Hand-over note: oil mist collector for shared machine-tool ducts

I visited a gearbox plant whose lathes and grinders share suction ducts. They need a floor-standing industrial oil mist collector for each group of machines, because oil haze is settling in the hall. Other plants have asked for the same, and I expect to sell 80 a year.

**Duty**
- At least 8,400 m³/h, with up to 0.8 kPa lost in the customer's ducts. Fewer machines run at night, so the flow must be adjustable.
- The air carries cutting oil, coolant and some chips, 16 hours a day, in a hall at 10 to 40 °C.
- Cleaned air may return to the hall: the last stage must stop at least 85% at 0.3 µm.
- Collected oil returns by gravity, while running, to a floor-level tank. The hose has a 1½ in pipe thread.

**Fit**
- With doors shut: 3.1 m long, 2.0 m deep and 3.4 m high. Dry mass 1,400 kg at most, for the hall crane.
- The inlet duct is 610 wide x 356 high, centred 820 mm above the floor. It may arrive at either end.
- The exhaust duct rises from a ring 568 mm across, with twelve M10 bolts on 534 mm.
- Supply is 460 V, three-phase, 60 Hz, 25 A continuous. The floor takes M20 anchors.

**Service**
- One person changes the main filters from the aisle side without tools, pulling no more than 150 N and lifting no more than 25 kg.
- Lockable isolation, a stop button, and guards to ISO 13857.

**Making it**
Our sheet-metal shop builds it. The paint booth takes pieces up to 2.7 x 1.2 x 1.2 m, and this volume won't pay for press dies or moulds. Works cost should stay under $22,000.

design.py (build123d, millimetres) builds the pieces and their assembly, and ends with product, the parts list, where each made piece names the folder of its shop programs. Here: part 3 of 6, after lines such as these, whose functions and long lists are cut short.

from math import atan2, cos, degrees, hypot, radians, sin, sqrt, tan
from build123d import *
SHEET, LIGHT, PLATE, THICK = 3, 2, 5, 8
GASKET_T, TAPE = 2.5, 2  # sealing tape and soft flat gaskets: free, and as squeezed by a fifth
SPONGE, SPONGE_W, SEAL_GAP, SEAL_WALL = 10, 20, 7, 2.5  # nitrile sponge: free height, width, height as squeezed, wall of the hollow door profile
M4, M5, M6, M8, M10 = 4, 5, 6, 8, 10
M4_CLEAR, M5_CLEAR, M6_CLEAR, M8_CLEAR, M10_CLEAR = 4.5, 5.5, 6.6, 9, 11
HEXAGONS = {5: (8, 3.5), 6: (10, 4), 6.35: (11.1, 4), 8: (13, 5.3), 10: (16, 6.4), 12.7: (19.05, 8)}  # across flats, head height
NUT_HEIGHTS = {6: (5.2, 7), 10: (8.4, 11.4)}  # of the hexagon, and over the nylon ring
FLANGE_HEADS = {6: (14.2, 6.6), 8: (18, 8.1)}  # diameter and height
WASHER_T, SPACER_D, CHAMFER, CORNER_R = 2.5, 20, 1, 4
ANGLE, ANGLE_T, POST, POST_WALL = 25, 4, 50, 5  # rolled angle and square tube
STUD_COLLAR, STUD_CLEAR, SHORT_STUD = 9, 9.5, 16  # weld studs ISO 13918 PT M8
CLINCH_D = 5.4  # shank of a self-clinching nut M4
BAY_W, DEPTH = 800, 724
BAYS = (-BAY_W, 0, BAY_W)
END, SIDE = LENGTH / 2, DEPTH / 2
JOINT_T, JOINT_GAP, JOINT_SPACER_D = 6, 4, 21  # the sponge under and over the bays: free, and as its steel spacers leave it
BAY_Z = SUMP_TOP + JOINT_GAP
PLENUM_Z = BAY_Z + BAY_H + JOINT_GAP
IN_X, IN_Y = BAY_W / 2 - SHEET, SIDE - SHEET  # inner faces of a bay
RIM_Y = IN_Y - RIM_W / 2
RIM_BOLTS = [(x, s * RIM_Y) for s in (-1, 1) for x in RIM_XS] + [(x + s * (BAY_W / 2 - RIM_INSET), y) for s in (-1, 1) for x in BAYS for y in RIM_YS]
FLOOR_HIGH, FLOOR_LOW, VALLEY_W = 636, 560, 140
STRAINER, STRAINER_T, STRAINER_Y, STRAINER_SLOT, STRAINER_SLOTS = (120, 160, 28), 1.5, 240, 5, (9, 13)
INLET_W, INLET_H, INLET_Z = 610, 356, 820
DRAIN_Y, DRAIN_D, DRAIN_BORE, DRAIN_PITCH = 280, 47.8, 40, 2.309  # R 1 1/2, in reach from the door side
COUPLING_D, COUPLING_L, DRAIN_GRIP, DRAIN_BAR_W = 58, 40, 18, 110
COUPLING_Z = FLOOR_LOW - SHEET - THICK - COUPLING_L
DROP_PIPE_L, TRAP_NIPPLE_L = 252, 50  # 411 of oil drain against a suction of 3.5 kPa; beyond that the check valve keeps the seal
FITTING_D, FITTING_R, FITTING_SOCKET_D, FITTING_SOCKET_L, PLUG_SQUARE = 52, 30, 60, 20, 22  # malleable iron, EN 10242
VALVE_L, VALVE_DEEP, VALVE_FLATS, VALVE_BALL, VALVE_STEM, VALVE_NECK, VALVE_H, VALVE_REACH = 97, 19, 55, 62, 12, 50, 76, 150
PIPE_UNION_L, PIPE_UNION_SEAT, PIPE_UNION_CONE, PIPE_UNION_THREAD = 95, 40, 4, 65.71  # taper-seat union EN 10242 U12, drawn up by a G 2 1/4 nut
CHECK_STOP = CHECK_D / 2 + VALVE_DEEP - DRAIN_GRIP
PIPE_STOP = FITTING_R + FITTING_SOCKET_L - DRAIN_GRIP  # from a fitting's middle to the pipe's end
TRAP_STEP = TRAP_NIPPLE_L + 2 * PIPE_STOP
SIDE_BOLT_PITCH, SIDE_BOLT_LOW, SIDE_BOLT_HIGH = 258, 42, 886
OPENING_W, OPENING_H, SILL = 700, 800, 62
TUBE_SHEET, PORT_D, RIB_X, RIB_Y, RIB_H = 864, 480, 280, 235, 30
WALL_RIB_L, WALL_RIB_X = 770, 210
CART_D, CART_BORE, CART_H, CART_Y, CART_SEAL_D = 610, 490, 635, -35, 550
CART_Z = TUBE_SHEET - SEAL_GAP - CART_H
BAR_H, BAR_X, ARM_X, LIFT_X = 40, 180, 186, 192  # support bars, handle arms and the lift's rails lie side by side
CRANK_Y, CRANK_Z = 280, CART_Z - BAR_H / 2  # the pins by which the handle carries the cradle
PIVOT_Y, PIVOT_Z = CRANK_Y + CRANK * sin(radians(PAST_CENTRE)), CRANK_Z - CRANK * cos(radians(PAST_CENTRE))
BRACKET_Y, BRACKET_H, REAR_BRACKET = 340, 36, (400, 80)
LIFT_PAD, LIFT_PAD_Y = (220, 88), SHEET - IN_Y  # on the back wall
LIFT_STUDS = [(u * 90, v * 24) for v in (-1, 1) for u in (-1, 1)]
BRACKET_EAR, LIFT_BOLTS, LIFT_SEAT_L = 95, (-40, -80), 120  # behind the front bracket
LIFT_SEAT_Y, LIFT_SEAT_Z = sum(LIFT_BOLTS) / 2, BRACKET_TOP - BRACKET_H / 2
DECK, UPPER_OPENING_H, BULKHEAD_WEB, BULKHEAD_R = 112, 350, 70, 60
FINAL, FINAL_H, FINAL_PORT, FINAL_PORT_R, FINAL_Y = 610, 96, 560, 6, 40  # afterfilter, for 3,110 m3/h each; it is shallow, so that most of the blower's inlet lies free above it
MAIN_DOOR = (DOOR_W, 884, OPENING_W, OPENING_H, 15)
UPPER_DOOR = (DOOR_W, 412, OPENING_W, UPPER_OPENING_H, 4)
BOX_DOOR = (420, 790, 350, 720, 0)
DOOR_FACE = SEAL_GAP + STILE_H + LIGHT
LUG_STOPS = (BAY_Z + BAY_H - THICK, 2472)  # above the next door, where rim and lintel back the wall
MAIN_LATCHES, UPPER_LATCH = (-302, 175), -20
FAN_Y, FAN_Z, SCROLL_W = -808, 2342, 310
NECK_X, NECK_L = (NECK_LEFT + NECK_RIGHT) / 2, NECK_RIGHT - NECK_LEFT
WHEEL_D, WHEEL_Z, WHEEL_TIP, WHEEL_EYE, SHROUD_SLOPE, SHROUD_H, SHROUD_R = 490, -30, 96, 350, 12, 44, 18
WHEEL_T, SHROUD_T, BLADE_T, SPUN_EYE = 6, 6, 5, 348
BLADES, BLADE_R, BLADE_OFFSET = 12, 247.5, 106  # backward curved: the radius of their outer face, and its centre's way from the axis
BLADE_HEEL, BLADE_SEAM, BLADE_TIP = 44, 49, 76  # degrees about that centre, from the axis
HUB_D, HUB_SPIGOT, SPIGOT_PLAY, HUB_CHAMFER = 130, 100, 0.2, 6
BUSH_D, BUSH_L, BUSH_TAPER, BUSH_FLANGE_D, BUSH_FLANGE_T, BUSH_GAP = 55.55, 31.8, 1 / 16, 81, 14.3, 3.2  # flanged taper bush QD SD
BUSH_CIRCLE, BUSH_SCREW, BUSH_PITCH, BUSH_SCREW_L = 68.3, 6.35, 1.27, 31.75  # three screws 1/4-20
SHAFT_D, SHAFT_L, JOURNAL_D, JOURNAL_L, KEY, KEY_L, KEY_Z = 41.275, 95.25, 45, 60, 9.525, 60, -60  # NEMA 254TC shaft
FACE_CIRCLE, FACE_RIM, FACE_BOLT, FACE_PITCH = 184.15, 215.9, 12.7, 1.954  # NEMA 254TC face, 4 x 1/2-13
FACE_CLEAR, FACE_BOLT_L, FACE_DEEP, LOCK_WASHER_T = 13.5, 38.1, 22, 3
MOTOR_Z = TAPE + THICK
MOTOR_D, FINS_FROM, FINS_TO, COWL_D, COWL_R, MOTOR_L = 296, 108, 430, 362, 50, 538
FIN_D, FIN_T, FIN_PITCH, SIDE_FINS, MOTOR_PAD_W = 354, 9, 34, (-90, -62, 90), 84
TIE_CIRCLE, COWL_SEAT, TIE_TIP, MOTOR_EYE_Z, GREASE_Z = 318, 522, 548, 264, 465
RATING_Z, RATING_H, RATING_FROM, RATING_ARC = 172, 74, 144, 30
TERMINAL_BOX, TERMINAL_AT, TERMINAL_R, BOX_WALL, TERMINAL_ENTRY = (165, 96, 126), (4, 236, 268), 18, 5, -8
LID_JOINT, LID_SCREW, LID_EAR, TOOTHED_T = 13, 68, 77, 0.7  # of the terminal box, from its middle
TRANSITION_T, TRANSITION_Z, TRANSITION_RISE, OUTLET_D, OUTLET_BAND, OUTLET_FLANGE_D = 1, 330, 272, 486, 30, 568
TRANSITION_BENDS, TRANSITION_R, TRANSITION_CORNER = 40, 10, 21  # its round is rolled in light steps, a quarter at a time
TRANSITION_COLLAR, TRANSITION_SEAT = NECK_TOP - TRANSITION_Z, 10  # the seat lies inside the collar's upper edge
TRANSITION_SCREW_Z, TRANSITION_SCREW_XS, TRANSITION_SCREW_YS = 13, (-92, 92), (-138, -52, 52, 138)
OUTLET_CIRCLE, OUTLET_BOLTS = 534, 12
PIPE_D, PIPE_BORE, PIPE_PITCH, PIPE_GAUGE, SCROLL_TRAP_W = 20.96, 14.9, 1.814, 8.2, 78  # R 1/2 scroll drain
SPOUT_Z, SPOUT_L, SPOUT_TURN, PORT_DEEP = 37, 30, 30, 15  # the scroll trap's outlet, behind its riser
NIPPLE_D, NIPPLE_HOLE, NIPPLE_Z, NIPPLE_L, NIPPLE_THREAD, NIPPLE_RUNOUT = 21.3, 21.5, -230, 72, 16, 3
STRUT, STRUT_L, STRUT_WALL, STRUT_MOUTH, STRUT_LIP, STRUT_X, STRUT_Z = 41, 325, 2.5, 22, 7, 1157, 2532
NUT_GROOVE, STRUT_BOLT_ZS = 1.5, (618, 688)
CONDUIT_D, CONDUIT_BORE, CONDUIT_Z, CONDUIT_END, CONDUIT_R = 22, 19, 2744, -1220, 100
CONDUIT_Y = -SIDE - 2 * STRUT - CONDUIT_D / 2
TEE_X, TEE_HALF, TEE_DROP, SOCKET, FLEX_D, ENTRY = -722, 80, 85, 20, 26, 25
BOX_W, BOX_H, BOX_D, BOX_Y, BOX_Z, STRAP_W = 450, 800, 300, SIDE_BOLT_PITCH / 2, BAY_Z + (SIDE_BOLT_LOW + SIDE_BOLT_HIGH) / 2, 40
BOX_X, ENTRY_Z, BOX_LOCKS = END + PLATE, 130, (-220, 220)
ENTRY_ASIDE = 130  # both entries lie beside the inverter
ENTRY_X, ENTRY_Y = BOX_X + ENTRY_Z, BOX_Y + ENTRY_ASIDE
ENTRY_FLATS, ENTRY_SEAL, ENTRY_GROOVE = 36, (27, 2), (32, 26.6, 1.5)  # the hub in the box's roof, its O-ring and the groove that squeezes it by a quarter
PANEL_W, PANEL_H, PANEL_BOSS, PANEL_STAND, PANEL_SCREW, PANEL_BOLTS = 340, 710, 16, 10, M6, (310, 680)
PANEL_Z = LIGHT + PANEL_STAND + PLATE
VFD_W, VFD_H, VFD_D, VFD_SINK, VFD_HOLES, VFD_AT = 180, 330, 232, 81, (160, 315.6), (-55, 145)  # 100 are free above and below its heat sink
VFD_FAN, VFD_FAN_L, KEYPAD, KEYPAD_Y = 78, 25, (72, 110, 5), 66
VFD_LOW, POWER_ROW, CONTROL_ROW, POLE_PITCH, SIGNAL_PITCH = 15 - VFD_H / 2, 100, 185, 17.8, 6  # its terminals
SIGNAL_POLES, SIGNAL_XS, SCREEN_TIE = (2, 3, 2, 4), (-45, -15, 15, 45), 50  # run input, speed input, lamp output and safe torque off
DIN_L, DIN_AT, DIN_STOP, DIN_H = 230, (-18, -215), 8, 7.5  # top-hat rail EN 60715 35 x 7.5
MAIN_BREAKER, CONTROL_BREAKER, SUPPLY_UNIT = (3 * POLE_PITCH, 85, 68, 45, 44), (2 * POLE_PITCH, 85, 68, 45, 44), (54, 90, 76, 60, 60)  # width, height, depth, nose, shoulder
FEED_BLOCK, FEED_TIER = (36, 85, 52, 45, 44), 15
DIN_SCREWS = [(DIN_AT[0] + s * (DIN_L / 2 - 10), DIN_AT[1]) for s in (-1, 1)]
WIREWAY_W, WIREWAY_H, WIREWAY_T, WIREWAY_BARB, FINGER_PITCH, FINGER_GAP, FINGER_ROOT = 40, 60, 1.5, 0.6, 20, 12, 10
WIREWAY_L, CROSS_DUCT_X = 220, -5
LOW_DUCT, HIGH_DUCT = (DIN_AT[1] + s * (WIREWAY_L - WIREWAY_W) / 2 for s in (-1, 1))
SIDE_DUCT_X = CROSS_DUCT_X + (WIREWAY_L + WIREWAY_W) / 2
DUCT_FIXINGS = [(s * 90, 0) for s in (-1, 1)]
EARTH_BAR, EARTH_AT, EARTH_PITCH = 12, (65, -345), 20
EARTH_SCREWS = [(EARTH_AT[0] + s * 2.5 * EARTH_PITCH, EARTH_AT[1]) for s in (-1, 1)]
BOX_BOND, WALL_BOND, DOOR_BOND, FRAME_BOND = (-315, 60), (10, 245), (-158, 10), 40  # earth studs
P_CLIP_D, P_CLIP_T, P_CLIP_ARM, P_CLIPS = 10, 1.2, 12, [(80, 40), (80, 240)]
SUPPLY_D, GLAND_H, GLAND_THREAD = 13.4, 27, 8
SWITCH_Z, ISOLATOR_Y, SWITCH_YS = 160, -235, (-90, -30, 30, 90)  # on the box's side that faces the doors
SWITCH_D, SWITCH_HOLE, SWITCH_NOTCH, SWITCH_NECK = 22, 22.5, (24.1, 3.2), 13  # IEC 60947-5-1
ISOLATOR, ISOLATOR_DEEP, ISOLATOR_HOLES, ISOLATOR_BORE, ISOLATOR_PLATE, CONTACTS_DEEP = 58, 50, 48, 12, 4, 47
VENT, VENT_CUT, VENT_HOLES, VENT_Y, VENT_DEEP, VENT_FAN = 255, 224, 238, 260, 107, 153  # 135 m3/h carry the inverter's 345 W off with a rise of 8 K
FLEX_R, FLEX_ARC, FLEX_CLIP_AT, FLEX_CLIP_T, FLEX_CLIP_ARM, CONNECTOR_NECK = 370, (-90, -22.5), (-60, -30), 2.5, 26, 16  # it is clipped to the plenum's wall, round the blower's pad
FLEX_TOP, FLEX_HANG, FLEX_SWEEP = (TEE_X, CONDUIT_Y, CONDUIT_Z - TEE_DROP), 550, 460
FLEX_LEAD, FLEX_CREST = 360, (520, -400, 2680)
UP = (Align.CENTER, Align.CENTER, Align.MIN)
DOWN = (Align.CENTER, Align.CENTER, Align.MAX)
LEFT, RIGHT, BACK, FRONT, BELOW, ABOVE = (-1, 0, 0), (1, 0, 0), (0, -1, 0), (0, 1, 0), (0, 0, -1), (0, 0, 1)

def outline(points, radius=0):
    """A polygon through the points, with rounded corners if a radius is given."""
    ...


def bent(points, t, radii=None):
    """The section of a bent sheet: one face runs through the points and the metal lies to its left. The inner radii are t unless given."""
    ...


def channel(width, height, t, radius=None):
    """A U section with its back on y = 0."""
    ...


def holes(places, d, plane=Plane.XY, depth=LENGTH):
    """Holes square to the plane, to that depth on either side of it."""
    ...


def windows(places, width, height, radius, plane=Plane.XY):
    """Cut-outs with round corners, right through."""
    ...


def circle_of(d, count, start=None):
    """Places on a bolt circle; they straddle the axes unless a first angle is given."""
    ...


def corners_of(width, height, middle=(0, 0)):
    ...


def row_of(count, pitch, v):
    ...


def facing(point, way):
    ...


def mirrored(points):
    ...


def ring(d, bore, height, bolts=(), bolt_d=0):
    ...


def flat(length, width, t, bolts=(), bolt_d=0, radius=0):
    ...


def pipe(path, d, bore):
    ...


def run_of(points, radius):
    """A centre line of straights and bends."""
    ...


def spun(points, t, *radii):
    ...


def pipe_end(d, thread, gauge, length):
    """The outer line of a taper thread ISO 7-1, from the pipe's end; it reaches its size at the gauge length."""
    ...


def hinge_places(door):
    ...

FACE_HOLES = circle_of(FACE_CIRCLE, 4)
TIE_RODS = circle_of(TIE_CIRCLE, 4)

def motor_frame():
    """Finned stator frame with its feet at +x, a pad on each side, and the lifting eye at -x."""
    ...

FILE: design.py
def fan_cowl():
    with BuildPart() as cowl:
        with Locations((0, 0, FINS_TO)):
            Cylinder(COWL_D / 2, MOTOR_L - FINS_TO, align=UP)
            fillet(cowl.edges().sort_by(Axis.Z)[-1], COWL_R)
            add(ring(COWL_D - 2 * LIGHT, MOTOR_D, COWL_R), mode=Mode.SUBTRACT)  # blows along the fins
        with Locations(*[(*p, COWL_SEAT) for p in TIE_RODS]):
            Cone(17, 30, MOTOR_L - COWL_SEAT, align=UP, mode=Mode.SUBTRACT)
        with Locations((0, 0, MOTOR_L)), PolarLocations(85, 28):
            Box(70, 8, 12, mode=Mode.SUBTRACT)  # air intake
        with Locations(facing((LIGHT - COWL_D / 2, 0, GREASE_Z), LEFT)):
            add(nut(0, 12, 10))
            Cylinder(3.2, 20, align=UP)  # grease nipple
    return cowl.part


def make_motor():
    """Totally enclosed, fan cooled, frame 254TC; the mounting face is z = 0, and the terminal box is at +y."""
    shield = MOTOR_D / 2 + 5
    with BuildPart() as motor:
        with BuildSketch(Plane.XZ) as section:
            add(outline([(0, 0), (FACE_RIM / 2, 0), (FACE_RIM / 2, 6.4), (116, 6.4), (116, 30), (shield, 52), (shield, FINS_FROM), (0, FINS_FROM)]))
            fillet(section.vertices().sort_by_distance((shield, 52))[0], 40)
        revolve(axis=Axis.Z)
        with Locations((0, 0, 80)), PolarLocations(TIE_CIRCLE / 2, 4, 45):
            add(rounded_box(26, 28, 34, 6))
            Cylinder(M8 / 2, TIE_TIP - 80, align=UP)
        holes(FACE_HOLES, FACE_BOLT, depth=FACE_DEEP)
        holes([(0, 0)], JOURNAL_D + 0.1, depth=JOURNAL_L)
        with Locations(TERMINAL_AT):
            add(terminal_box(Mode.SUBTRACT))
            with Locations((0, BOX_WALL - TERMINAL_BOX[1] / 2, 0)):
                Box(70, 40, 70, align=(Align.CENTER, Align.MAX, Align.CENTER))  # neck
                Box(40, 30, 80, align=(Align.CENTER, Align.MIN, Align.CENTER))  # terminal block
        add([motor_frame(), fan_cowl()])
    return motor.part


def make_rating_plate():
    with BuildPart() as plate:
        revolve(Plane.XZ * outline([(FIN_D / 2, 0), (FIN_D / 2 + 1, 0), (FIN_D / 2 + 1, RATING_H), (FIN_D / 2, RATING_H)]), Axis.Z, RATING_ARC)
    return plate.part


def rounded_box(length, width, height, radius):
    with BuildPart() as box:
        Box(length, width, height)
        fillet(box.edges(), radius)
    return box.part


LID_SCREWS = [(0, s * LID_SCREW) for s in (-1, 1)]


def terminal_box(mode):
    """The motor's terminal box: the lid takes its front and the side away from the conduit."""
    width, height, length = TERMINAL_BOX
    gable = [(M6, -LID_EAR), (width / 2 - TERMINAL_R / 2, -length / 2), (width / 2 - TERMINAL_R / 2, length / 2), (M6, LID_EAR)]
    joint = Plane.XZ.offset(-LID_JOINT)
    with BuildPart() as box:
        Box(*TERMINAL_BOX)
        fillet(box.edges().filter_by(Axis.Z).group_by(Axis.Y)[-1], TERMINAL_R)
        fillet(box.edges().filter_by(Axis.Y), TERMINAL_R / 3)
        extrude(Plane.XZ.offset(height / 2) * outline([*gable, *mirrored(gable)]), -height / 2 - LID_JOINT - SHEET)
        holes(LID_SCREWS, 3 * M6, Plane.XZ.offset(-height), height - LID_JOINT - SHEET)
        holes(LID_SCREWS, M6 if mode == Mode.SUBTRACT else M6_CLEAR, joint, 2 * M6)
        holes([(TERMINAL_ENTRY, 0)], ENTRY, Plane.YZ.offset(width / 2), 2 * BOX_WALL)
        add(rounded_box(width - 2 * BOX_WALL, height - 2 * BOX_WALL, length - 3 * BOX_WALL, TERMINAL_R - BOX_WALL), mode=Mode.SUBTRACT)
        side = TERMINAL_R / 2 - width / 2
        extrude(outline([(width, LID_JOINT), (width, height), (-width, height), (-width, -height), (side, -height), (side, LID_JOINT)]), length, both=True, mode=mode)
    return box.part


def make_terminal_lid():
    return terminal_box(Mode.INTERSECT)


KEY_X = sqrt(SHAFT_D**2 - KEY**2) / 2  # the key lies half its height deep at the keyway's sides


def make_motor_shaft():
    with BuildPart() as shaft:
        Cylinder(SHAFT_D / 2, SHAFT_L, align=DOWN)
        chamfer(shaft.edges().sort_by(Axis.Z)[0], 1)
        Cylinder(JOURNAL_D / 2, JOURNAL_L, align=UP)
        with Locations((KEY_X, 0, KEY_Z)):
            Box(KEY, KEY, KEY_L, mode=Mode.SUBTRACT)
    return shaft.part


def make_shaft_key():
    with BuildPart() as key:
        Box(KEY, KEY, KEY_L)
    return key.part


BUSH_PLACES = circle_of(BUSH_CIRCLE, 3, 0)
HUB_MOUTH, HUB_THROAT = (BUSH_D - BUSH_TAPER * (BUSH_GAP + z) for z in (0, BUSH_L))


def make_taper_bush():
    """The barrel rises from the flange at z = 0."""
    with BuildPart() as bush:
        Cone(BUSH_D / 2, (BUSH_D - BUSH_TAPER * BUSH_L) / 2, BUSH_L, align=UP)
        Cylinder(BUSH_FLANGE_D / 2, BUSH_FLANGE_T, align=DOWN)
        holes([(0, 0)], SHAFT_D - 0.025)  # as drawn tight
        Box(KEY_X + KEY / 2 + 0.2, KEY, 2 * BUSH_L, align=(Align.MIN, Align.CENTER, Align.CENTER), mode=Mode.SUBTRACT)  # keyway
        Box(BUSH_D, 1.5, 2 * BUSH_L, align=(Align.MAX, Align.CENTER, Align.CENTER), mode=Mode.SUBTRACT)  # slit
        holes(BUSH_PLACES, 7.1)
    return bush.part


def make_wheel_hub():
    """Bored for a QD SD bush, which enters at z = 0."""
    with BuildPart() as hub:
        shoulder = BUSH_L - WHEEL_T
        revolve(Plane.XZ * outline([(HUB_MOUTH / 2, 0), (HUB_D / 2 - HUB_CHAMFER, 0), (HUB_D / 2, HUB_CHAMFER), (HUB_D / 2, shoulder), (HUB_SPIGOT / 2, shoulder),
                                    (HUB_SPIGOT / 2, BUSH_L), (HUB_THROAT / 2, BUSH_L)]), Axis.Z)
        holes(BUSH_PLACES, BUSH_SCREW)
    return hub.part


def make_wheel_backplate():
    return ring(WHEEL_D, HUB_SPIGOT + SPIGOT_PLAY, WHEEL_T)


def shroud_height(r):
    """Of its inner face above the backplate."""
    return WHEEL_TIP + (WHEEL_D / 2 - r) * tan(radians(SHROUD_SLOPE))


SHROUD_LINE = [(SPUN_EYE / 2, SHROUD_H), (SPUN_EYE / 2, shroud_height(SPUN_EYE / 2) - WHEEL_TIP), (WHEEL_D / 2, 0)]


def make_wheel_shroud():
    """Its eye runs close round the inlet cone, and carries the cone's flare on; it is bored true to the hub once the wheel is welded."""
    with BuildPart() as shroud:
        add(spun(SHROUD_LINE, SHROUD_T, SHROUD_R))
        holes([(0, 0)], WHEEL_EYE)
    return shroud.part


def blade_top(angle):
    """Where a blade's outer face meets the shroud; the wheel's axis lies at +x."""
    x, y = BLADE_R * cos(radians(angle)), -BLADE_R * sin(radians(angle))
    return Vector(x, y, shroud_height(hypot(x - BLADE_OFFSET, y)))


def make_wheel_blade():
    """Rolled about the z axis; its upper edge follows the shroud."""
    seam, tip = blade_top(BLADE_SEAM), blade_top(BLADE_TIP)
    with BuildPart() as blade:
        with BuildSketch(Plane.XZ.rotated((0, 0, -BLADE_TIP))), Locations((BLADE_R, 0)):
            Rectangle(BLADE_T, seam.Z, align=(Align.MAX, Align.MIN))
        revolve(axis=Axis.Z, revolution_arc=BLADE_TIP - BLADE_HEEL)
        split(bisect_by=Plane(seam, z_dir=(tip - seam).cross(Vector(ABOVE)).cross(tip - seam)), keep=Keep.BOTTOM)
    return blade.part


def square_to_round(wall):
    """The room in the outlet transition, or with a wall its outer body; a fan of light bends rises from each corner."""
    u, v = (size / 2 + TAPE - TRANSITION_CORNER for size in (NECK_L, SCROLL_W))
    with BuildPart() as body:
        Box(2 * NECK_L, 2 * NECK_L, TRANSITION_RISE, align=UP)
        for x, y in circle_of(2, TRANSITION_BENDS, 0):
            foot = u * abs(x) + v * abs(y) + TRANSITION_CORNER
            split(bisect_by=Plane((foot * x, foot * y, 0), z_dir=(x, y, (foot + TRANSITION_T - OUTLET_D / 2) / TRANSITION_RISE)).offset(wall), keep=Keep.BOTTOM)
        fillet(body.edges().group_by(Axis.Z)[1], TRANSITION_R + wall)
    return body.part


def transition_quarter(keep):
    with BuildPart() as quarter:
        add(square_to_round(TRANSITION_T))
        add(square_to_round(0), mode=Mode.SUBTRACT)
        split(bisect_by=Plane.XZ)
        split(bisect_by=Plane.YZ, keep=keep)
    return quarter.part


def make_left_transition():
    return transition_quarter(Keep.BOTTOM)


def make_right_transition():
    return transition_quarter(Keep.TOP)


COLLAR_X, COLLAR_Y = (size / 2 + TAPE + TRANSITION_T for size in (NECK_L, SCROLL_W))


def make_transition_collar():
    """Half of the sleeve over the scroll's neck."""
    with BuildPart() as collar:
        extrude(bent([(-COLLAR_X, 0), (-COLLAR_X, -COLLAR_Y), (COLLAR_X, -COLLAR_Y), (COLLAR_X, 0)], TRANSITION_T), TRANSITION_COLLAR)
        holes([(u, TRANSITION_SCREW_Z) for u in TRANSITION_SCREW_XS], M6_CLEAR, Plane.XZ)
        holes([(u, TRANSITION_SCREW_Z) for u in TRANSITION_SCREW_YS if u < 0], M6_CLEAR, Plane.YZ)
    return collar.part


def make_transition_seat():
    """Stops the collar on the scroll's neck, and closes its square corners under the transition's round ones."""
    with BuildPart() as seat:
        add(flat(2 * COLLAR_X, 2 * COLLAR_Y, LIGHT, radius=2 * TRANSITION_T))
        windows([(0, 0)], 2 * (COLLAR_X - TRANSITION_SEAT), 2 * (COLLAR_Y - TRANSITION_SEAT), TRANSITION_CORNER + TRANSITION_T - TRANSITION_SEAT)
    return seat.part


def make_neck_seal():
    """Sealant, gunned into the gap round the scroll's neck once the collar is on."""
    with BuildPart() as seal:
        add(flat(NECK_L + 2 * TAPE, SCROLL_W + 2 * TAPE, 2 * TRANSITION_SCREW_Z, radius=TRANSITION_T))
        Box(NECK_L, SCROLL_W, TRANSITION_COLLAR, align=UP, mode=Mode.SUBTRACT)
        holes([(u, TRANSITION_SCREW_Z) for u in TRANSITION_SCREW_XS], M6_CLEAR, Plane.XZ)
        holes([(u, TRANSITION_SCREW_Z) for u in TRANSITION_SCREW_YS], M6_CLEAR, Plane.YZ)
    return seal.part


def make_outlet_band():
    return ring(OUTLET_D + 2 * SHEET, OUTLET_D, OUTLET_BAND)


def make_outlet_flange():
    return ring(OUTLET_FLANGE_D, OUTLET_D, PLATE, circle_of(OUTLET_CIRCLE, OUTLET_BOLTS), M10_CLEAR)


def make_drain_nipple():
    """Threaded R 1/2 at its lower end."""
    with BuildPart() as nipple:
        revolve(Plane.XZ * outline([(PIPE_BORE / 2, 0), *pipe_end(NIPPLE_D, PIPE_D, PIPE_GAUGE, NIPPLE_THREAD), (NIPPLE_D / 2, NIPPLE_L), (PIPE_BORE / 2, NIPPLE_L)]), Axis.Z)
    return nipple.part


SPOUT = Pos(0, SCROLL_TRAP_W, SPOUT_Z) * Rot(0, 0, SPOUT_TURN) * facing((SPOUT_L, 0, 0), RIGHT)
SPOUT_MOUTH = SPOUT * Pos(0, 0, PORT_DEEP)


def make_scroll_trap():
    """Three elbows and a riser of malleable iron; the inlet's mouth is z = 0, and the site's hose screws into the outlet, below the scroll's floor."""
    low, socket = -42, 13
    way = run_of([(0, 0, -socket), (0, 0, low), (0, SCROLL_TRAP_W, low), (0, SCROLL_TRAP_W, SPOUT_Z), SPOUT.position], 26)
    with BuildPart() as trap:
        add(pipe(way, 26, PIPE_BORE))
        with Locations((0, 0, -socket), (0, SCROLL_TRAP_W, -socket)):
            add(ring(31, PIPE_D, socket))
        with Locations(SPOUT):
            add(ring(31, PIPE_D, PORT_DEEP))
        with Locations(Pos(0, (SCROLL_TRAP_W + socket) / 2, low) * Rot(90, 0, 0)):
            add(ring(31, PIPE_D, socket))
    return trap.part


# Conduit

def make_strut():
    """Two strut channels back to back, open toward +y and -y."""
    with BuildPart() as strut:
        with BuildSketch():
            for turn in (0, 180):
                with Locations(Rot(0, 0, turn) * Pos(0, STRUT / 2)):
                    RectangleRounded(STRUT, STRUT, 3)
                    Rectangle(STRUT - 2 * STRUT_WALL, STRUT - 2 * STRUT_WALL, mode=Mode.SUBTRACT)
                    with Locations((0, (STRUT - STRUT_LIP) / 2)):
                        Rectangle(STRUT_MOUTH + 2 * STRUT_WALL, STRUT_LIP)
                        Rectangle(STRUT_MOUTH, STRUT_LIP, mode=Mode.SUBTRACT)
        extrude(amount=STRUT_L)
    return strut.part


def make_channel_nut():
    """The strut's lips lie in its grooves and keep it from turning."""
    with BuildPart() as part:
        add(flat(35, 19, THICK, [(0, 0)], M10, 3))
        with GridLocations(STRUT_MOUTH + STRUT_WALL, 0, 2, 1):
            Box(STRUT_WALL + 0.2, 19, NUT_GROOVE, align=UP, mode=Mode.SUBTRACT)
    return part.part


def make_conduit_clamp():
    """A strut strap round the z axis; its legs stand in the channel's mouth at +x."""
    with BuildPart() as clamp:
        with BuildSketch():
            Circle(CONDUIT_D / 2 + LIGHT)
            Rectangle(CONDUIT_D / 2 + STRUT_LIP, CONDUIT_D + 2 * LIGHT, align=(Align.MIN, Align.CENTER))
            Rectangle(CONDUIT_D / 2 + 18, 3 * LIGHT, align=(Align.MAX, Align.CENTER))
            Circle(CONDUIT_D / 2, mode=Mode.SUBTRACT)
            Rectangle(CONDUIT_D, CONDUIT_D, align=(Align.MIN, Align.CENTER), mode=Mode.SUBTRACT)
        extrude(amount=STRUT_MOUTH / 2, both=True)
        with Locations(Pos(-CONDUIT_D / 2 - 10, 8, 0) * Rot(90, 0, 0)):
            add(nut(0, 10, 16))  # its screw and nut
    return clamp.part


def make_conduit_tee():
    with BuildPart() as tee:
        add(rounded_box(100, 36, 40, 9))
        with Locations((0, -18, 0)):
            Box(84, 5, 26)  # cover
            with GridLocations(72, 0, 2, 1):
                Cylinder(3.5, 9, rotation=(90, 0, 0))  # its screws
        Cylinder(15, 2 * TEE_HALF, rotation=(0, 90, 0))
        Cylinder(15, TEE_DROP, align=DOWN)
        with Locations((0, 0, -TEE_DROP), facing((-TEE_HALF, 0, 0), RIGHT), facing((TEE_HALF, 0, 0), LEFT)):
            add(nut(0, 33, SOCKET))
        add(rounded_box(94, 30, 34, 6), mode=Mode.SUBTRACT)
        holes([(0, 0)], CONDUIT_BORE, Plane.YZ)
        Cylinder(CONDUIT_BORE / 2, TEE_DROP, align=DOWN, mode=Mode.SUBTRACT)
        for x in (-TEE_HALF, TEE_HALF):
            holes([(0, 0)], CONDUIT_D, Plane.YZ.offset(x), SOCKET)
        holes([(0, 0)], FLEX_D, Plane.XY.offset(-TEE_DROP), SOCKET)
    return tee.part


CONDUIT_WAY = [(TEE_X + TEE_HALF - SOCKET, CONDUIT_Y, CONDUIT_Z), (ENTRY_X, CONDUIT_Y, CONDUIT_Z), (ENTRY_X, ENTRY_Y, CONDUIT_Z), (ENTRY_X, ENTRY_Y, BOX_Z + BOX_H / 2 + CONNECTOR_NECK)]


def make_conduit():
    return pipe(run_of([Vector(p) - Vector(CONDUIT_WAY[0]) for p in CONDUIT_WAY], CONDUIT_R), CONDUIT_D, CONDUIT_BORE)


def make_conduit_stub():
    return ring(CONDUIT_D, CONDUIT_BORE, TEE_X - TEE_HALF + SOCKET - CONDUIT_END)


def make_conduit_plug():
    with BuildPart() as plug:
        Cylinder(CONDUIT_D / 2, 4, align=DOWN)
        Cylinder(CONDUIT_BORE / 2 + 0.25, 12, align=UP)
    return plug.part


MOTOR_ENTRY = Vector(TERMINAL_AT[0] + TERMINAL_BOX[0] / 2, FAN_Y - MOTOR_Z - TERMINAL_AT[2], FAN_Z + TERMINAL_AT[1] + TERMINAL_ENTRY)

def flex_way(origin):
    """The flexible conduit's centre line, from inside the tee to inside the motor's connector."""
    round_spool = [(FLEX_R * cos(a), -SIDE - FLEX_CLIP_T - FLEX_D / 2, FAN_Z + FLEX_R * sin(a)) for a in map(radians, (FLEX_ARC[0], sum(FLEX_ARC) / 2, FLEX_ARC[1]))]
    top, crest, end, *arc = (Vector(p) - origin for p in (FLEX_TOP, FLEX_CREST, MOTOR_ENTRY + (CONNECTOR_NECK + SOCKET, 0, 0), *round_spool))
    with BuildLine() as way:
        Line(top + (0, 0, SOCKET), top)
        clipped = ThreePointArc(*arc)
        Bezier(top, top - (0, 0, FLEX_HANG), arc[0] - (clipped % 0) * FLEX_SWEEP, arc[0])
        Bezier(arc[-1], arc[-1] + (clipped % 1) * FLEX_LEAD, crest, end + (FLEX_LEAD, 0, 0), end)
        Line(end, end - (SOCKET, 0, 0))
    return way.wire()


def make_flexible_conduit():
    return pipe(flex_way(FLEX_TOP), FLEX_D, CONDUIT_BORE + 1)


def p_clip(d, t, arm, hole):
    """Its loop goes round a line parallel to the y axis, and its tab lies on z = 0."""
    with BuildPart() as clip:
        with BuildSketch(Plane.XZ):
            Rectangle(arm + hole, 2 * P_CLIP_T, align=(Align.MIN, Align.MIN))
            with Locations((0, d / 2 + t)):
                Circle(d / 2 + t)
                Circle(d / 2, mode=Mode.SUBTRACT)
        extrude(amount=hole + 0.5, both=True)
        holes([(arm, 0)], hole)
    return clip.part


def make_flex_clip():
    return p_clip(FLEX_D, FLEX_CLIP_T, FLEX_CLIP_ARM, STUD_CLEAR)


def connector(d):
    """A compression connector for conduit of this diameter; its shoulder is z = 0."""
    with BuildPart() as body:
        add(nut(0, 33, 8))
        Cylinder(15, CONNECTOR_NECK, align=UP)
        with Locations((0, 0, CONNECTOR_NECK)):
            add(nut(d, 33, SOCKET))
        Cylinder(ENTRY / 2, 10, align=DOWN)
        holes([(0, 0)], CONDUIT_BORE)
    return body.part


def make_flex_connector():
    return connector(FLEX_D)


def make_conduit_connector():
    """A rain-tight hub: its nut seals on the conduit, and the O-ring in its shoulder on the box's roof."""
    with BuildPart() as hub:
        add([connector(CONDUIT_D), nut(CONDUIT_BORE, ENTRY_FLATS, THICK)])
        add(ring(*ENTRY_GROOVE), mode=Mode.SUBTRACT)
    return hub.part


def make_entry_seal():
    bore, cord = ENTRY_SEAL
    with BuildPart() as seal:
        Torus((bore + cord) / 2, cord / 2)
    return seal.part


def make_conduit_locknut():
    return nut(ENTRY, 33, 4)


def make_cable_gland():
    """Its shoulder is z = 0; the cap nut squeezes the insert onto the cable."""
    with BuildPart() as gland:
        Cylinder(14, GLAND_H, align=UP)
        fillet(gland.edges().sort_by(Axis.Z)[-1], 5)
        with Locations((0, 0, 0), (0, 0, 11)):
            add(nut(0, 29, 6.5))
        Cylinder(ENTRY / 2, GLAND_THREAD, align=DOWN)
        holes([(0, 0)], SUPPLY_D)
        holes([(0, 0)], CONDUIT_BORE, depth=GLAND_H / 2)
    return gland.part


# Control box: seen from its door, x to the right, y up, z out from its back

def make_box_shell():
    """The filter fan sits low in one side; switches and outlet filter are in the other."""
    with BuildPart() as shell:
        extrude(Plane.XZ * channel(BOX_W, BOX_D - SHEET, LIGHT), BOX_H / 2, both=True)
        for s in (-1, 1):
            side, vent = Plane.YZ.offset(s * BOX_W / 2), (s * VENT_Y, BOX_D / 2)
            with BuildSketch(side), Locations(vent):
                RectangleRounded(VENT_CUT, VENT_CUT, 1)
            extrude(amount=LIGHT, both=True, mode=Mode.SUBTRACT)
            holes(corners_of(VENT_HOLES, VENT_HOLES, vent), M4_CLEAR, side, LIGHT)
        holes([(y, SWITCH_Z) for y in SWITCH_YS], SWITCH_HOLE, side, LIGHT)
        with Locations(side), Locations(*[(y, SWITCH_Z) for y in SWITCH_YS]):
            Box(SWITCH_NOTCH[0] - SWITCH_HOLE / 2, SWITCH_NOTCH[1], 2 * LIGHT, align=(Align.MIN, Align.CENTER, Align.CENTER), mode=Mode.SUBTRACT)
        holes([(ISOLATOR_Y, SWITCH_Z)], ISOLATOR_BORE, side, LIGHT)
        holes(corners_of(ISOLATOR_HOLES, ISOLATOR_HOLES, (ISOLATOR_Y, SWITCH_Z)), M4_CLEAR, side, LIGHT)
    return shell.part


def make_box_end():
    with BuildPart() as end:
        with Locations((0, LIGHT)):
            Box(BOX_W - 2 * LIGHT, BOX_D - SHEET - LIGHT, LIGHT, align=(Align.CENTER, Align.MIN, Align.MIN))
        fillet(end.edges().filter_by(Axis.Z).group_by(Axis.Y)[0], LIGHT)
        holes([(ENTRY_ASIDE, ENTRY_Z)], ENTRY + 0.5)
    return end.part


def make_box_front():
    with BuildPart() as front:
        Box(BOX_W, BOX_H, SHEET, align=UP)
        windows([(0, 0)], *BOX_DOOR[2:4], SHEET)
    return front.part


def make_box_strap():
    span = SIDE_BOLT_HIGH - SIDE_BOLT_LOW
    return flat(STRAP_W, span + STRAP_W, PLATE, [(0, -span / 2), (0, span / 2)], M10_CLEAR, PLATE)


def make_panel_boss():
    return ring(PANEL_BOSS, PANEL_SCREW, PANEL_STAND)


CLIP_SCREWS = [(x + P_CLIP_ARM, y) for x, y in P_CLIPS]
DUCT_SCREWS = [p for u, _ in DUCT_FIXINGS for p in ((CROSS_DUCT_X + u, LOW_DUCT), (CROSS_DUCT_X + u, HIGH_DUCT), (SIDE_DUCT_X, DIN_AT[1] + u))]


def make_mounting_panel():
    with BuildPart() as panel:
        add(flat(PANEL_W, PANEL_H, PLATE, corners_of(*PANEL_BOLTS), M6_CLEAR, 4))
        holes(corners_of(*VFD_HOLES, VFD_AT), M5)
        holes([*DIN_SCREWS, *EARTH_SCREWS, *CLIP_SCREWS, *DUCT_SCREWS], M4)
    return panel.part


def axial_fan(size, length):
    """A square frame on z = 0; four struts carry its motor, with seven blades."""
    hub, bore = 0.4 * size, 0.95 * size
    with BuildPart() as fan:
        add(flat(size, size, length, [(0, 0)], bore))
        Cylinder(hub / 2, length, align=UP)
        with PolarLocations(0, 2, 45, 180):
            Box(size, 4, 2, align=UP)
        with Locations((0, 0, length - size / 7)), PolarLocations((hub + bore) / 4 - 2, 7):
            Box((bore - hub) / 2, size / 5, 1.2, rotation=(45, 0, 0))
    return fan.part


def make_inverter_sink():
    with BuildPart() as sink:
        add(flat(VFD_W, VFD_H, 3, corners_of(*VFD_HOLES), 6))
        with Locations((0, VFD_FAN_L / 2)):
            Box(VFD_W, -2 * VFD_LOW - VFD_FAN_L, VFD_SINK, align=UP)
        with Locations((0, 0, 5)), GridLocations(VFD_W / 8, 1, 7, 1):
            Box(VFD_W / 14, VFD_H, VFD_SINK - 9, align=UP, mode=Mode.SUBTRACT)  # air ways between the fins
    return sink.part


def make_inverter():
    """Its two fans blow upward through the heat sink."""
    high, front = -2 * VFD_LOW, VFD_D - KEYPAD[2] - 2
    with BuildPart() as housing:
        with Locations((0, 0, VFD_SINK)):
            Box(VFD_W, high, front - VFD_SINK, align=UP)
        fillet(housing.edges().filter_by(Axis.Y).group_by(Axis.Z)[-1], 4)
        with Locations(*[(0, s * high / 2, (POWER_ROW + CONTROL_ROW) / 2) for s in (-1, 1)]), GridLocations(VFD_W / 8, 1, 6, 1):
            Box(9, 4, 60, mode=Mode.SUBTRACT)  # vents
        with Locations((0, KEYPAD_Y, front)):
            add(flat(*KEYPAD, radius=CORNER_R))
            with Locations((0, 28, KEYPAD[2])):
                Box(56, 32, 3, mode=Mode.SUBTRACT)  # display
            with Locations((0, -24, KEYPAD[2])), GridLocations(20, 17, 3, 3):
                Box(14, 11, 2, align=UP)  # keys
        with Locations((0, -60, front)):
            Box(VFD_W * 0.9, 1, 2, mode=Mode.SUBTRACT)  # terminal cover's edge
        holes(row_of(8, POLE_PITCH, POWER_ROW), 6, Plane.XZ.offset(-VFD_LOW), 12)  # PE L1 L2 L3 U V W PE
        holes([(x + u, v) for x, count in zip(SIGNAL_XS, SIGNAL_POLES) for u, v in row_of(count, SIGNAL_PITCH, CONTROL_ROW)], 3, Plane.XZ.offset(-VFD_LOW), 8)
        with Locations(Plane.XZ.offset(-VFD_LOW - VFD_FAN_L)), Locations(*row_of(2, VFD_W / 2, VFD_SINK - VFD_FAN / 2)):
            add(axial_fan(VFD_FAN, VFD_FAN_L))
    return housing.part


def make_inverter_cable_plate():
    """The control cables are tied to it by their bared screens."""
    with BuildPart() as plate:
        with BuildSketch(Plane.XY.offset(CONTROL_ROW - 3.2)), Locations((0, VFD_LOW)):
            Rectangle(130, SCREEN_TIE + 8, align=(Align.CENTER, Align.MAX))
            with Locations(*[(x + s * 5, -SCREEN_TIE) for x in SIGNAL_XS for s in (-1, 1)]):
                Rectangle(3, 6, mode=Mode.SUBTRACT)
        extrude(amount=-1.5)
    return plate.part


def make_din_rail():
    half = [(13.5, 0), (13.5, 6.5), (17.5, 6.5), (17.5, DIN_H), (12.5, DIN_H), (12.5, 1)]
    with BuildPart() as rail:
        extrude(Plane.YZ * outline([*half, *mirrored(half)]), DIN_L / 2, both=True)
        holes([(x - DIN_AT[0], 0) for x, _ in DIN_SCREWS], M4_CLEAR)
    return rail.part


def rail_unit(size, poles):
    """A finger-safe modular device; z = 0 is the panel, and its terminals are at half the shoulder's depth."""
    width, height, depth, nose, shoulder = size
    hook = [(16, 0), (16, 6.4), (17.55, 6.4), (17.55, DIN_H)]
    with BuildPart() as unit:
        with Locations((0, 0, 2)):
            Box(width, height, shoulder + 5.5, align=UP)
            Box(width, nose, depth + 5.5, align=UP)
        extrude(Plane.YZ * outline([*hook, *mirrored(hook)]), width, both=True, mode=Mode.SUBTRACT)
        for s, count in zip((-1, 1), poles):
            holes(row_of(count, width / count, DIN_H + shoulder / 2), 7, Plane.XZ.offset(s * height / 2), 12)
            holes(row_of(count, width / count, s * (7 - height / 2)), 6, Plane.XY.offset(DIN_H + shoulder), 3)  # clamp screws
    return unit.part


def breaker(size):
    poles = round(size[0] / POLE_PITCH)
    with BuildPart() as unit:
        add(rail_unit(size, (poles, poles)))
        with Locations((0, 6, size[2] + DIN_H)):
            Box(size[0] - 4, 8, 8, align=UP)  # toggle
    return unit.part


def make_main_breaker():
    return breaker(MAIN_BREAKER)


def make_control_breaker():
    return breaker(CONTROL_BREAKER)


def make_feed_block():
    """Each pole has one way in at the top and two ways out below."""
    width, height, _, _, shoulder = FEED_BLOCK
    with BuildPart() as block:
        add(rail_unit(FEED_BLOCK, (3, 3)))
        holes(row_of(3, width / 3, DIN_H + shoulder / 2 + FEED_TIER), 7, Plane.XZ.offset(height / 2), 12)
    return block.part


def make_power_supply():
    return rail_unit(SUPPLY_UNIT, (3, 2))


def make_rail_stop():
    return rail_unit((DIN_STOP, 50, 28, 30, 20), ())


def make_cross_duct():
    """Slotted on both sides; the cover snaps over the beads of its fingers."""
    side, top = WIREWAY_W / 2, WIREWAY_H - WIREWAY_T
    neck = side - WIREWAY_T - WIREWAY_BARB
    half = [(side, 0), (side, top - 7.5), (neck, top - 6), (neck, top - 3), (neck + WIREWAY_BARB, top - 3), (neck, top), (neck - WIREWAY_T, top),
            (neck - WIREWAY_T, top - 7), (side - WIREWAY_T, top - 8.5), (side - WIREWAY_T, LIGHT)]
    with BuildPart() as duct:
        extrude(Plane.YZ * outline([*half, *mirrored(half)]), WIREWAY_L / 2, both=True)
        with Locations((0, 0, FINGER_ROOT)), GridLocations(FINGER_PITCH, 0, WIREWAY_L // FINGER_PITCH, 1):
            Box(FINGER_GAP, WIREWAY_W, WIREWAY_H, align=UP, mode=Mode.SUBTRACT)
        holes(DUCT_FIXINGS, M4_CLEAR)
    return duct.part


def make_duct_cover():
    side, top = WIREWAY_W / 2, WIREWAY_H - WIREWAY_T
    leg = side - WIREWAY_T
    half = [(side, WIREWAY_H), (side, top - 5.5), (leg, top - 5.5), (leg - WIREWAY_BARB, top - 3), (leg, top - 3), (leg, top)]
    with BuildPart() as cover:
        extrude(Plane.YZ * outline([*half, *mirrored(half)]), WIREWAY_L / 2, both=True)
    return cover.part


def make_side_duct():
    """A finger is broken out where each cross duct meets it."""
    with BuildPart() as duct:
        add(make_cross_duct())
        with Locations((0, WIREWAY_W / 2, FINGER_ROOT)), GridLocations(HIGH_DUCT - LOW_DUCT, 0, 2, 1):
            Box(FINGER_PITCH, WIREWAY_W, WIREWAY_H, align=UP, mode=Mode.SUBTRACT)
    return duct.part


def make_earth_bar():
    feet = [(x - EARTH_AT[0], 0) for x, _ in EARTH_SCREWS]
    with BuildPart() as bar:
        with Locations(*feet):
            Cylinder(5, EARTH_BAR, align=UP)
        with Locations((0, 0, EARTH_BAR)):
            Box(6 * EARTH_PITCH, EARTH_BAR, EARTH_BAR, align=UP)
        holes(feet, M4_CLEAR)
        holes(row_of(4, EARTH_PITCH, 1.5 * EARTH_BAR), 5.5, Plane.XZ)
        with Locations((0, 0, 2 * EARTH_BAR)), Locations(*row_of(4, EARTH_PITCH, 0)):
            Cylinder(3, 4, align=UP)  # clamp screws
    return bar.part


def make_cable_clip():
    return p_clip(P_CLIP_D, P_CLIP_T, P_CLIP_ARM, M4_CLEAR)


def make_earth_stud():
    with BuildPart() as stud:
        Cylinder(7, 3, align=UP)
        Cylinder(3, 15, align=UP)
    return stud.part


def make_earth_nut():
    with BuildPart() as flange_nut:
        add(nut(6, 10, 6))
        add(ring(14, 6, 1.1))
    return flange_nut.part


def make_outlet_filter():
    """A louvred grille with its mat; the wall's outer face is z = 0."""
    with BuildPart() as grille:
        Box(VENT, VENT, 24, align=UP)
        chamfer(grille.edges().group_by(Axis.Z)[-1], 10)
        Box(VENT_CUT - 1, VENT_CUT - 1, 18, align=DOWN)
        with GridLocations(1, 12, 1, 16):
            Box(190, 6, 48, mode=Mode.SUBTRACT)
        holes(corners_of(VENT_HOLES, VENT_HOLES), 4, depth=10)
    return grille.part


def make_filter_fan():
    with BuildPart() as fan:
        add(make_outlet_filter())
        with Locations((0, 0, -VENT_DEEP)):
            add(axial_fan(VENT_FAN, VENT_DEEP - 18))
    return fan.part


def make_isolator_plate():
    """With the knob at off, a padlock goes through the lug and the grip."""
    with BuildPart() as plate:
        add(flat(64, 64, ISOLATOR_PLATE, corners_of(ISOLATOR_HOLES, ISOLATOR_HOLES), M4_CLEAR, 3))
        with Locations((-8, 24, 0)):
            Box(4, 14, 28, align=UP)
        holes([(24, 20)], 7, Plane.YZ)
        holes([(0, 0)], 8.1)
    return plate.part


def make_isolator_knob():
    with BuildPart() as knob:
        with BuildSketch(Plane.XY.offset(ISOLATOR_PLATE)), Locations((0, 8)):
            SlotOverall(52, 12, rotation=90)
        extrude(amount=26)
        fillet(knob.edges().group_by(Axis.Z)[-1], 2)
        with Locations((0, 0, ISOLATOR_PLATE)):
            add(ring(80, 32, 4), mode=Mode.SUBTRACT)  # passes over the screw heads
            Cylinder(16, 8, align=UP)
            Cylinder(4, 16, align=DOWN)
        holes([(24, 20)], 7, Plane.YZ)
    return knob.part


def make_isolator_body():
    with BuildPart() as body:
        with Locations((0, 0, -ISOLATOR_DEEP)):
            add(flat(ISOLATOR, ISOLATOR, ISOLATOR_DEEP - LIGHT, radius=3))
        holes(corners_of(ISOLATOR_HOLES, ISOLATOR_HOLES), 4, depth=14)
        holes([(0, 0)], 8.1, depth=13)
        for s in (-1, 1):
            holes(row_of(3, POLE_PITCH, 12 - ISOLATOR_DEEP), 7, Plane.YZ.offset(s * ISOLATOR / 2), 12)  # line and load terminals
    return body.part


def bezel(height):
    """The front of a 22 mm device; its lug lies in the hole's notch."""
    with BuildPart() as front:
        Cylinder(15, height, align=UP)
        fillet(front.edges().sort_by(Axis.Z)[-1], 1.2)
        Cylinder(SWITCH_D / 2, SWITCH_NECK, align=DOWN)
        with Locations((0, SWITCH_D / 2)):
            Box(3, 3, LIGHT - 0.5, align=DOWN)
    return front.part


def make_switch_collar():
    with BuildPart() as collar:
        add(bezel(11))
        holes([(0, 0)], 18.1, Plane.XY.offset(11), 20)
    return collar.part


def one_piece_device(terminals):
    with BuildPart() as device:
        add(bezel(6))
        Cylinder(10, CONTACTS_DEEP, align=DOWN)
        holes(row_of(terminals, SIGNAL_PITCH, 0), 3, Plane.XY.offset(-CONTACTS_DEEP), 8)
    return device.part


def make_run_lamp():
    with BuildPart() as lamp:
        add(one_piece_device(2))
        Cylinder(12, 12, align=UP)
        fillet(lamp.edges().sort_by(Axis.Z)[-1], 4)
    return lamp.part


def make_speed_dial():
    with BuildPart() as dial:
        add(one_piece_device(3))
        holes([(0, 0)], 6.1, depth=8)
        with Locations((0, 0, 6)), PolarLocations(13, 10, -45, 270, endpoint=True):
            Box(3, 0.8, 0.8, mode=Mode.SUBTRACT)  # ticks
    return dial.part


def make_speed_knob():
    with BuildPart() as knob:
        with Locations((0, 0, 6)):
            Cone(11, 9.5, 16, align=UP)
            fillet(knob.edges().sort_by(Axis.Z)[-1], 1.5)
            Cylinder(3, 13, align=DOWN)
            with PolarLocations(6, 1, 225):
                Box(12, 2, 17, align=UP)  # pointer
    return knob.part


def make_switch_nut():
    return nut(SWITCH_D, 27, 5)


def contact_block(terminals):
    with BuildPart() as block:
        with Locations((0, 0, -CONTACTS_DEEP)):
            add(flat(30, 38, CONTACTS_DEEP - SWITCH_NECK, radius=2))
        holes(row_of(terminals, SIGNAL_PITCH, 0), 3, Plane.XY.offset(-CONTACTS_DEEP), 8)
    return block.part


def make_stop_contacts():
    return contact_block(4)


def make_selector_contacts():
    return contact_block(2)


def make_stop_head():
    with BuildPart() as head:
        with Locations((0, 0, 20)):
            Cylinder(20, 19, align=UP)
            fillet(head.edges().sort_by(Axis.Z)[-1], 9)
            Cylinder(9, 24, align=DOWN)
    return head.part


def make_selector_knob():
    with BuildPart() as knob:
        with BuildSketch(Plane.XY.offset(11)):
            SlotOverall(26, 8, rotation=90)
        extrude(amount=17)
        fillet(knob.edges().group_by(Axis.Z)[-1], 1.5)
        with Locations((0, 0, 11)):
            Cylinder(13.5, 3, align=UP)
            Cylinder(9, 19, align=DOWN)
    return knob.part


# Fasteners

def nut(d, flats, height):
    with BuildPart() as part:
        with BuildSketch():
            RegularPolygon(flats / 2, 6, major_radius=False)
            if d:
                Circle(d / 2, mode=Mode.SUBTRACT)
        extrude(amount=height)
    return part.part


def make_bolt(d, length):
    with BuildPart() as bolt:
        add(nut(0, *HEXAGONS[d]))
        Cylinder(d / 2, length, align=DOWN)
    return bolt.part


def make_lock_nut(d):
    flats, (hexagon, height) = HEXAGONS[d][0], NUT_HEIGHTS[d]
    with BuildPart() as part:
        add(nut(0, flats, hexagon))
        with Locations((0, 0, hexagon)):
            Cone(0.47 * flats, 0.4 * flats, height - hexagon, align=UP)
        holes([(0, 0)], d)
    return part.part


def make_washer():
    """A conical spring washer, pressed flat."""
    return ring(23, 10.5, WASHER_T)


def make_lock_washer():
    """A conical spring washer, pressed flat."""
    return ring(29, 13, LOCK_WASHER_T)


def make_toothed_washer():
    """Bites through the paint, and so earths what it lies on."""
    with BuildPart() as washer:
        add(ring(11, 6.4, TOOTHED_T))
        with PolarLocations(5.5, 12):
            Box(2.4, 0.8, 2, mode=Mode.SUBTRACT)
    return washer.part


def make_flange_nut():
    with BuildPart() as part:
        add(nut(M8, 13, 8))
        add(ring(17.9, M8, 2))
    return part.part


def make_flange_bolt(d, length):
    flange, height = FLANGE_HEADS[d]
    with BuildPart() as bolt:
        add(nut(0, HEXAGONS[d][0], height))
        Cylinder(flange / 2, d / 4, align=UP)
        Cylinder(d / 2, length, align=DOWN)
    return bolt.part


def make_weld_stud(length):
    with BuildPart() as stud:
        Cylinder(STUD_COLLAR / 2, 1, align=UP)
        Cylinder(M8 / 2, length, align=UP)
    return stud.part


def make_clinch_nut():
    with BuildPart() as part:
        Cylinder(3.95, 2, align=UP)
        Cylinder(CLINCH_D / 2, 0.9, align=DOWN)
        holes([(0, 0)], M4)
    return part.part


def make_pan_screw(length):
    with BuildPart() as screw:
        Cylinder(4, 3.1, align=UP)
        fillet(screw.edges().sort_by(Axis.Z)[-1], 1.5)
        Cylinder(2, length, align=DOWN)
    return screw.part


def make_button_screw():
    with BuildPart() as screw:
        with BuildSketch(Plane.XZ):
            with BuildLine():
                Polyline((3.5, 5.5), (0, 5.5), (0, -25), (5, -25), (5, 0), (8.75, 0), (8.75, 0.8))
                RadiusArc((3.5, 5.5), (8.75, 0.8), 10)
            make_face()
        revolve(axis=Axis.Z)
        with Locations((0, 0, 2)):
            add(nut(0, 6, 4), mode=Mode.SUBTRACT)
    return screw.part


# Places

TURN, OVER, UPRIGHT, ACROSS = Rot(0, 0, 180), Rot(180, 0, 0), Rot(90, 0, 0), Plane.YZ.location
BOTH = (Location(), TURN)
SIDES = (-1, 1)


def on_front(x, z):
    return Plane((x, SIDE, z), x_dir=(-1, 0, 0), z_dir=(0, 1, 0)).location


def standing(point, along, rising):
    """The place of a rib."""
    return Plane(point, x_dir=along, z_dir=Vector(along).cross(Vector(rising))).location


def rim_fixings(face, rim, ledge):
    """The seats of a joint's bolts, on rims and ledges of these thicknesses and on the ties."""
    return [Pos(x, y) * face * Pos(0, 0, rim if abs(y) == RIM_Y else ledge if abs(x) > BAY_W else SHEET) for x, y in RIM_BOLTS]


INLET = Plane((-END - TAPE, 0, INLET_Z), x_dir=(0, -1, 0), z_dir=(-1, 0, 0)).location
STRAINER_AT = Pos(0, STRAINER_Y, FLOOR_LOW)
SUMP_NIPPLE = Pos(0, DRAIN_Y, COUPLING_Z + DRAIN_GRIP - TRAP_NIPPLE_L)
VALVE = SUMP_NIPPLE * Plane((0, 0, DRAIN_GRIP - VALVE_L / 2), x_dir=BELOW, z_dir=FRONT).location
PIPE_UNION = SUMP_NIPPLE * Pos(0, 0, 2 * DRAIN_GRIP - VALVE_L - PIPE_UNION_L)
TRAP_FOOT = PIPE_UNION * Pos(0, 0, DRAIN_GRIP - DROP_PIPE_L - PIPE_STOP)
CHECK_STEP = Pos(PIPE_STOP + TRAP_NIPPLE_L + CHECK_STOP, 0, 0)
CHECK = TRAP_FOOT * CHECK_STEP
TRAP_BEND = CHECK * CHECK_STEP
TRAP_WEIR = TRAP_BEND * Pos(0, 0, TRAP_STEP)
TRAP_OUTLET = TRAP_WEIR * Pos(FITTING_R + FITTING_SOCKET_L, 0, 0)
JOINT_FACES = [Pos(0, 0, z - JOINT_GAP) for z in (BAY_Z, PLENUM_Z)]
BAY = [Pos(x, 0, BAY_Z) for x in BAYS]
SCREEN = [bay * Pos(0, 0, SILL) for bay in BAY]
BAY_RIBS = [standing((x, y, TUBE_SHEET - WALL_RIB_L / 2), ABOVE, way) for x, y, way in ((-WALL_RIB_X, -IN_Y, FRONT), (WALL_RIB_X, -IN_Y, FRONT), (-IN_X, 0, RIGHT), (IN_X, 0, LEFT))]
LIFT_FIXINGS = [bay * facing((x, LIFT_PAD_Y, LIFT_SEAT_Z + z), FRONT) for bay in BAY for x, z in LIFT_STUDS]
LIFT_EARS = [bay * facing((s * (IN_X - POST - PLATE), BRACKET_Y + y, LIFT_SEAT_Z), (-s, 0, 0)) for bay in BAY for s in SIDES for y in LIFT_BOLTS]
CARTRIDGE = [bay * Pos(0, CART_Y, CART_Z) for bay in BAY]
PIVOTS, CRANKS = ([bay * Pos(0, y, z) * ACROSS for bay in BAY] for y, z in ((PIVOT_Y, PIVOT_Z), (CRANK_Y, CRANK_Z)))
PINS = [at * turn * Pos(0, 0, x + PLATE / 2) for pair in zip(PIVOTS, CRANKS) for at, x in zip(pair, (LIFT_X, ARM_X)) for turn in (OVER, Location())]
PLENUM = Pos(0, 0, PLENUM_Z)
AFTERFILTER = [PLENUM * Pos(x, FINAL_Y, DECK + SEAL_GAP) for x in BAYS]
LINTELS = [standing((x, IN_Y, LUG_STOPS[1] + THICK / 2), RIGHT, BACK) for x in BAYS]
BOX = Pos(BOX_X, BOX_Y, BOX_Z) * ACROSS
PANEL = BOX * Pos(0, 0, PANEL_Z)
BOX_ENTRIES = [Pos(ENTRY_X, ENTRY_Y, BOX_Z) * turn * Pos(0, 0, BOX_H / 2) for turn in (Location(), OVER)]
MAIN_SWITCH, SELECTOR, SPEED, LAMP, STOP = (BOX * Pos(BOX_W / 2, y, SWITCH_Z) * Rot(0, 90, 0) for y in (ISOLATOR_Y, *SWITCH_YS))
VENTS = [BOX * Pos(s * BOX_W / 2, s * VENT_Y, BOX_D / 2) * Rot(0, s * 90, 0) for s in SIDES]
EARTH_STUDS = [BOX * facing((BOX_W / 2 - LIGHT, *BOX_BOND), LEFT), BOX * facing((LIGHT - BOX_W / 2, *WALL_BOND), RIGHT), BOX * facing((*DOOR_BOND, BOX_D + DOOR_FACE - LIGHT), BELOW),
               BOX * facing((FRAME_BOND, -BOX_H / 2, FRAME_BOND), BACK), BOX * Pos(FRAME_BOND, -BOX_H / 2 - FRAME_BOND, -PLATE)]
CROSS_DUCTS = [PANEL * Pos(CROSS_DUCT_X, y) for y in (LOW_DUCT, HIGH_DUCT)]
SIDE_DUCT = PANEL * Pos(SIDE_DUCT_X, DIN_AT[1]) * Rot(0, 0, 90)
MAINS = [on_front(x, BAY_Z + SILL + OPENING_H / 2) for x in BAYS]
UPPERS = [on_front(x, PLENUM_Z + DECK + UPPER_OPENING_H / 2) for x in BAYS]
BOX_FACE = BOX * Pos(0, 0, BOX_D)
DOORS = [*((at, MAIN_DOOR, MAIN_LATCHES) for at in MAINS), *((at, UPPER_DOOR, [UPPER_LATCH]) for at in UPPERS), (BOX_FACE, BOX_DOOR, BOX_LOCKS)]
HINGES = [at * Pos(p) for at, door, _ in DOORS for p in hinge_places(door)]
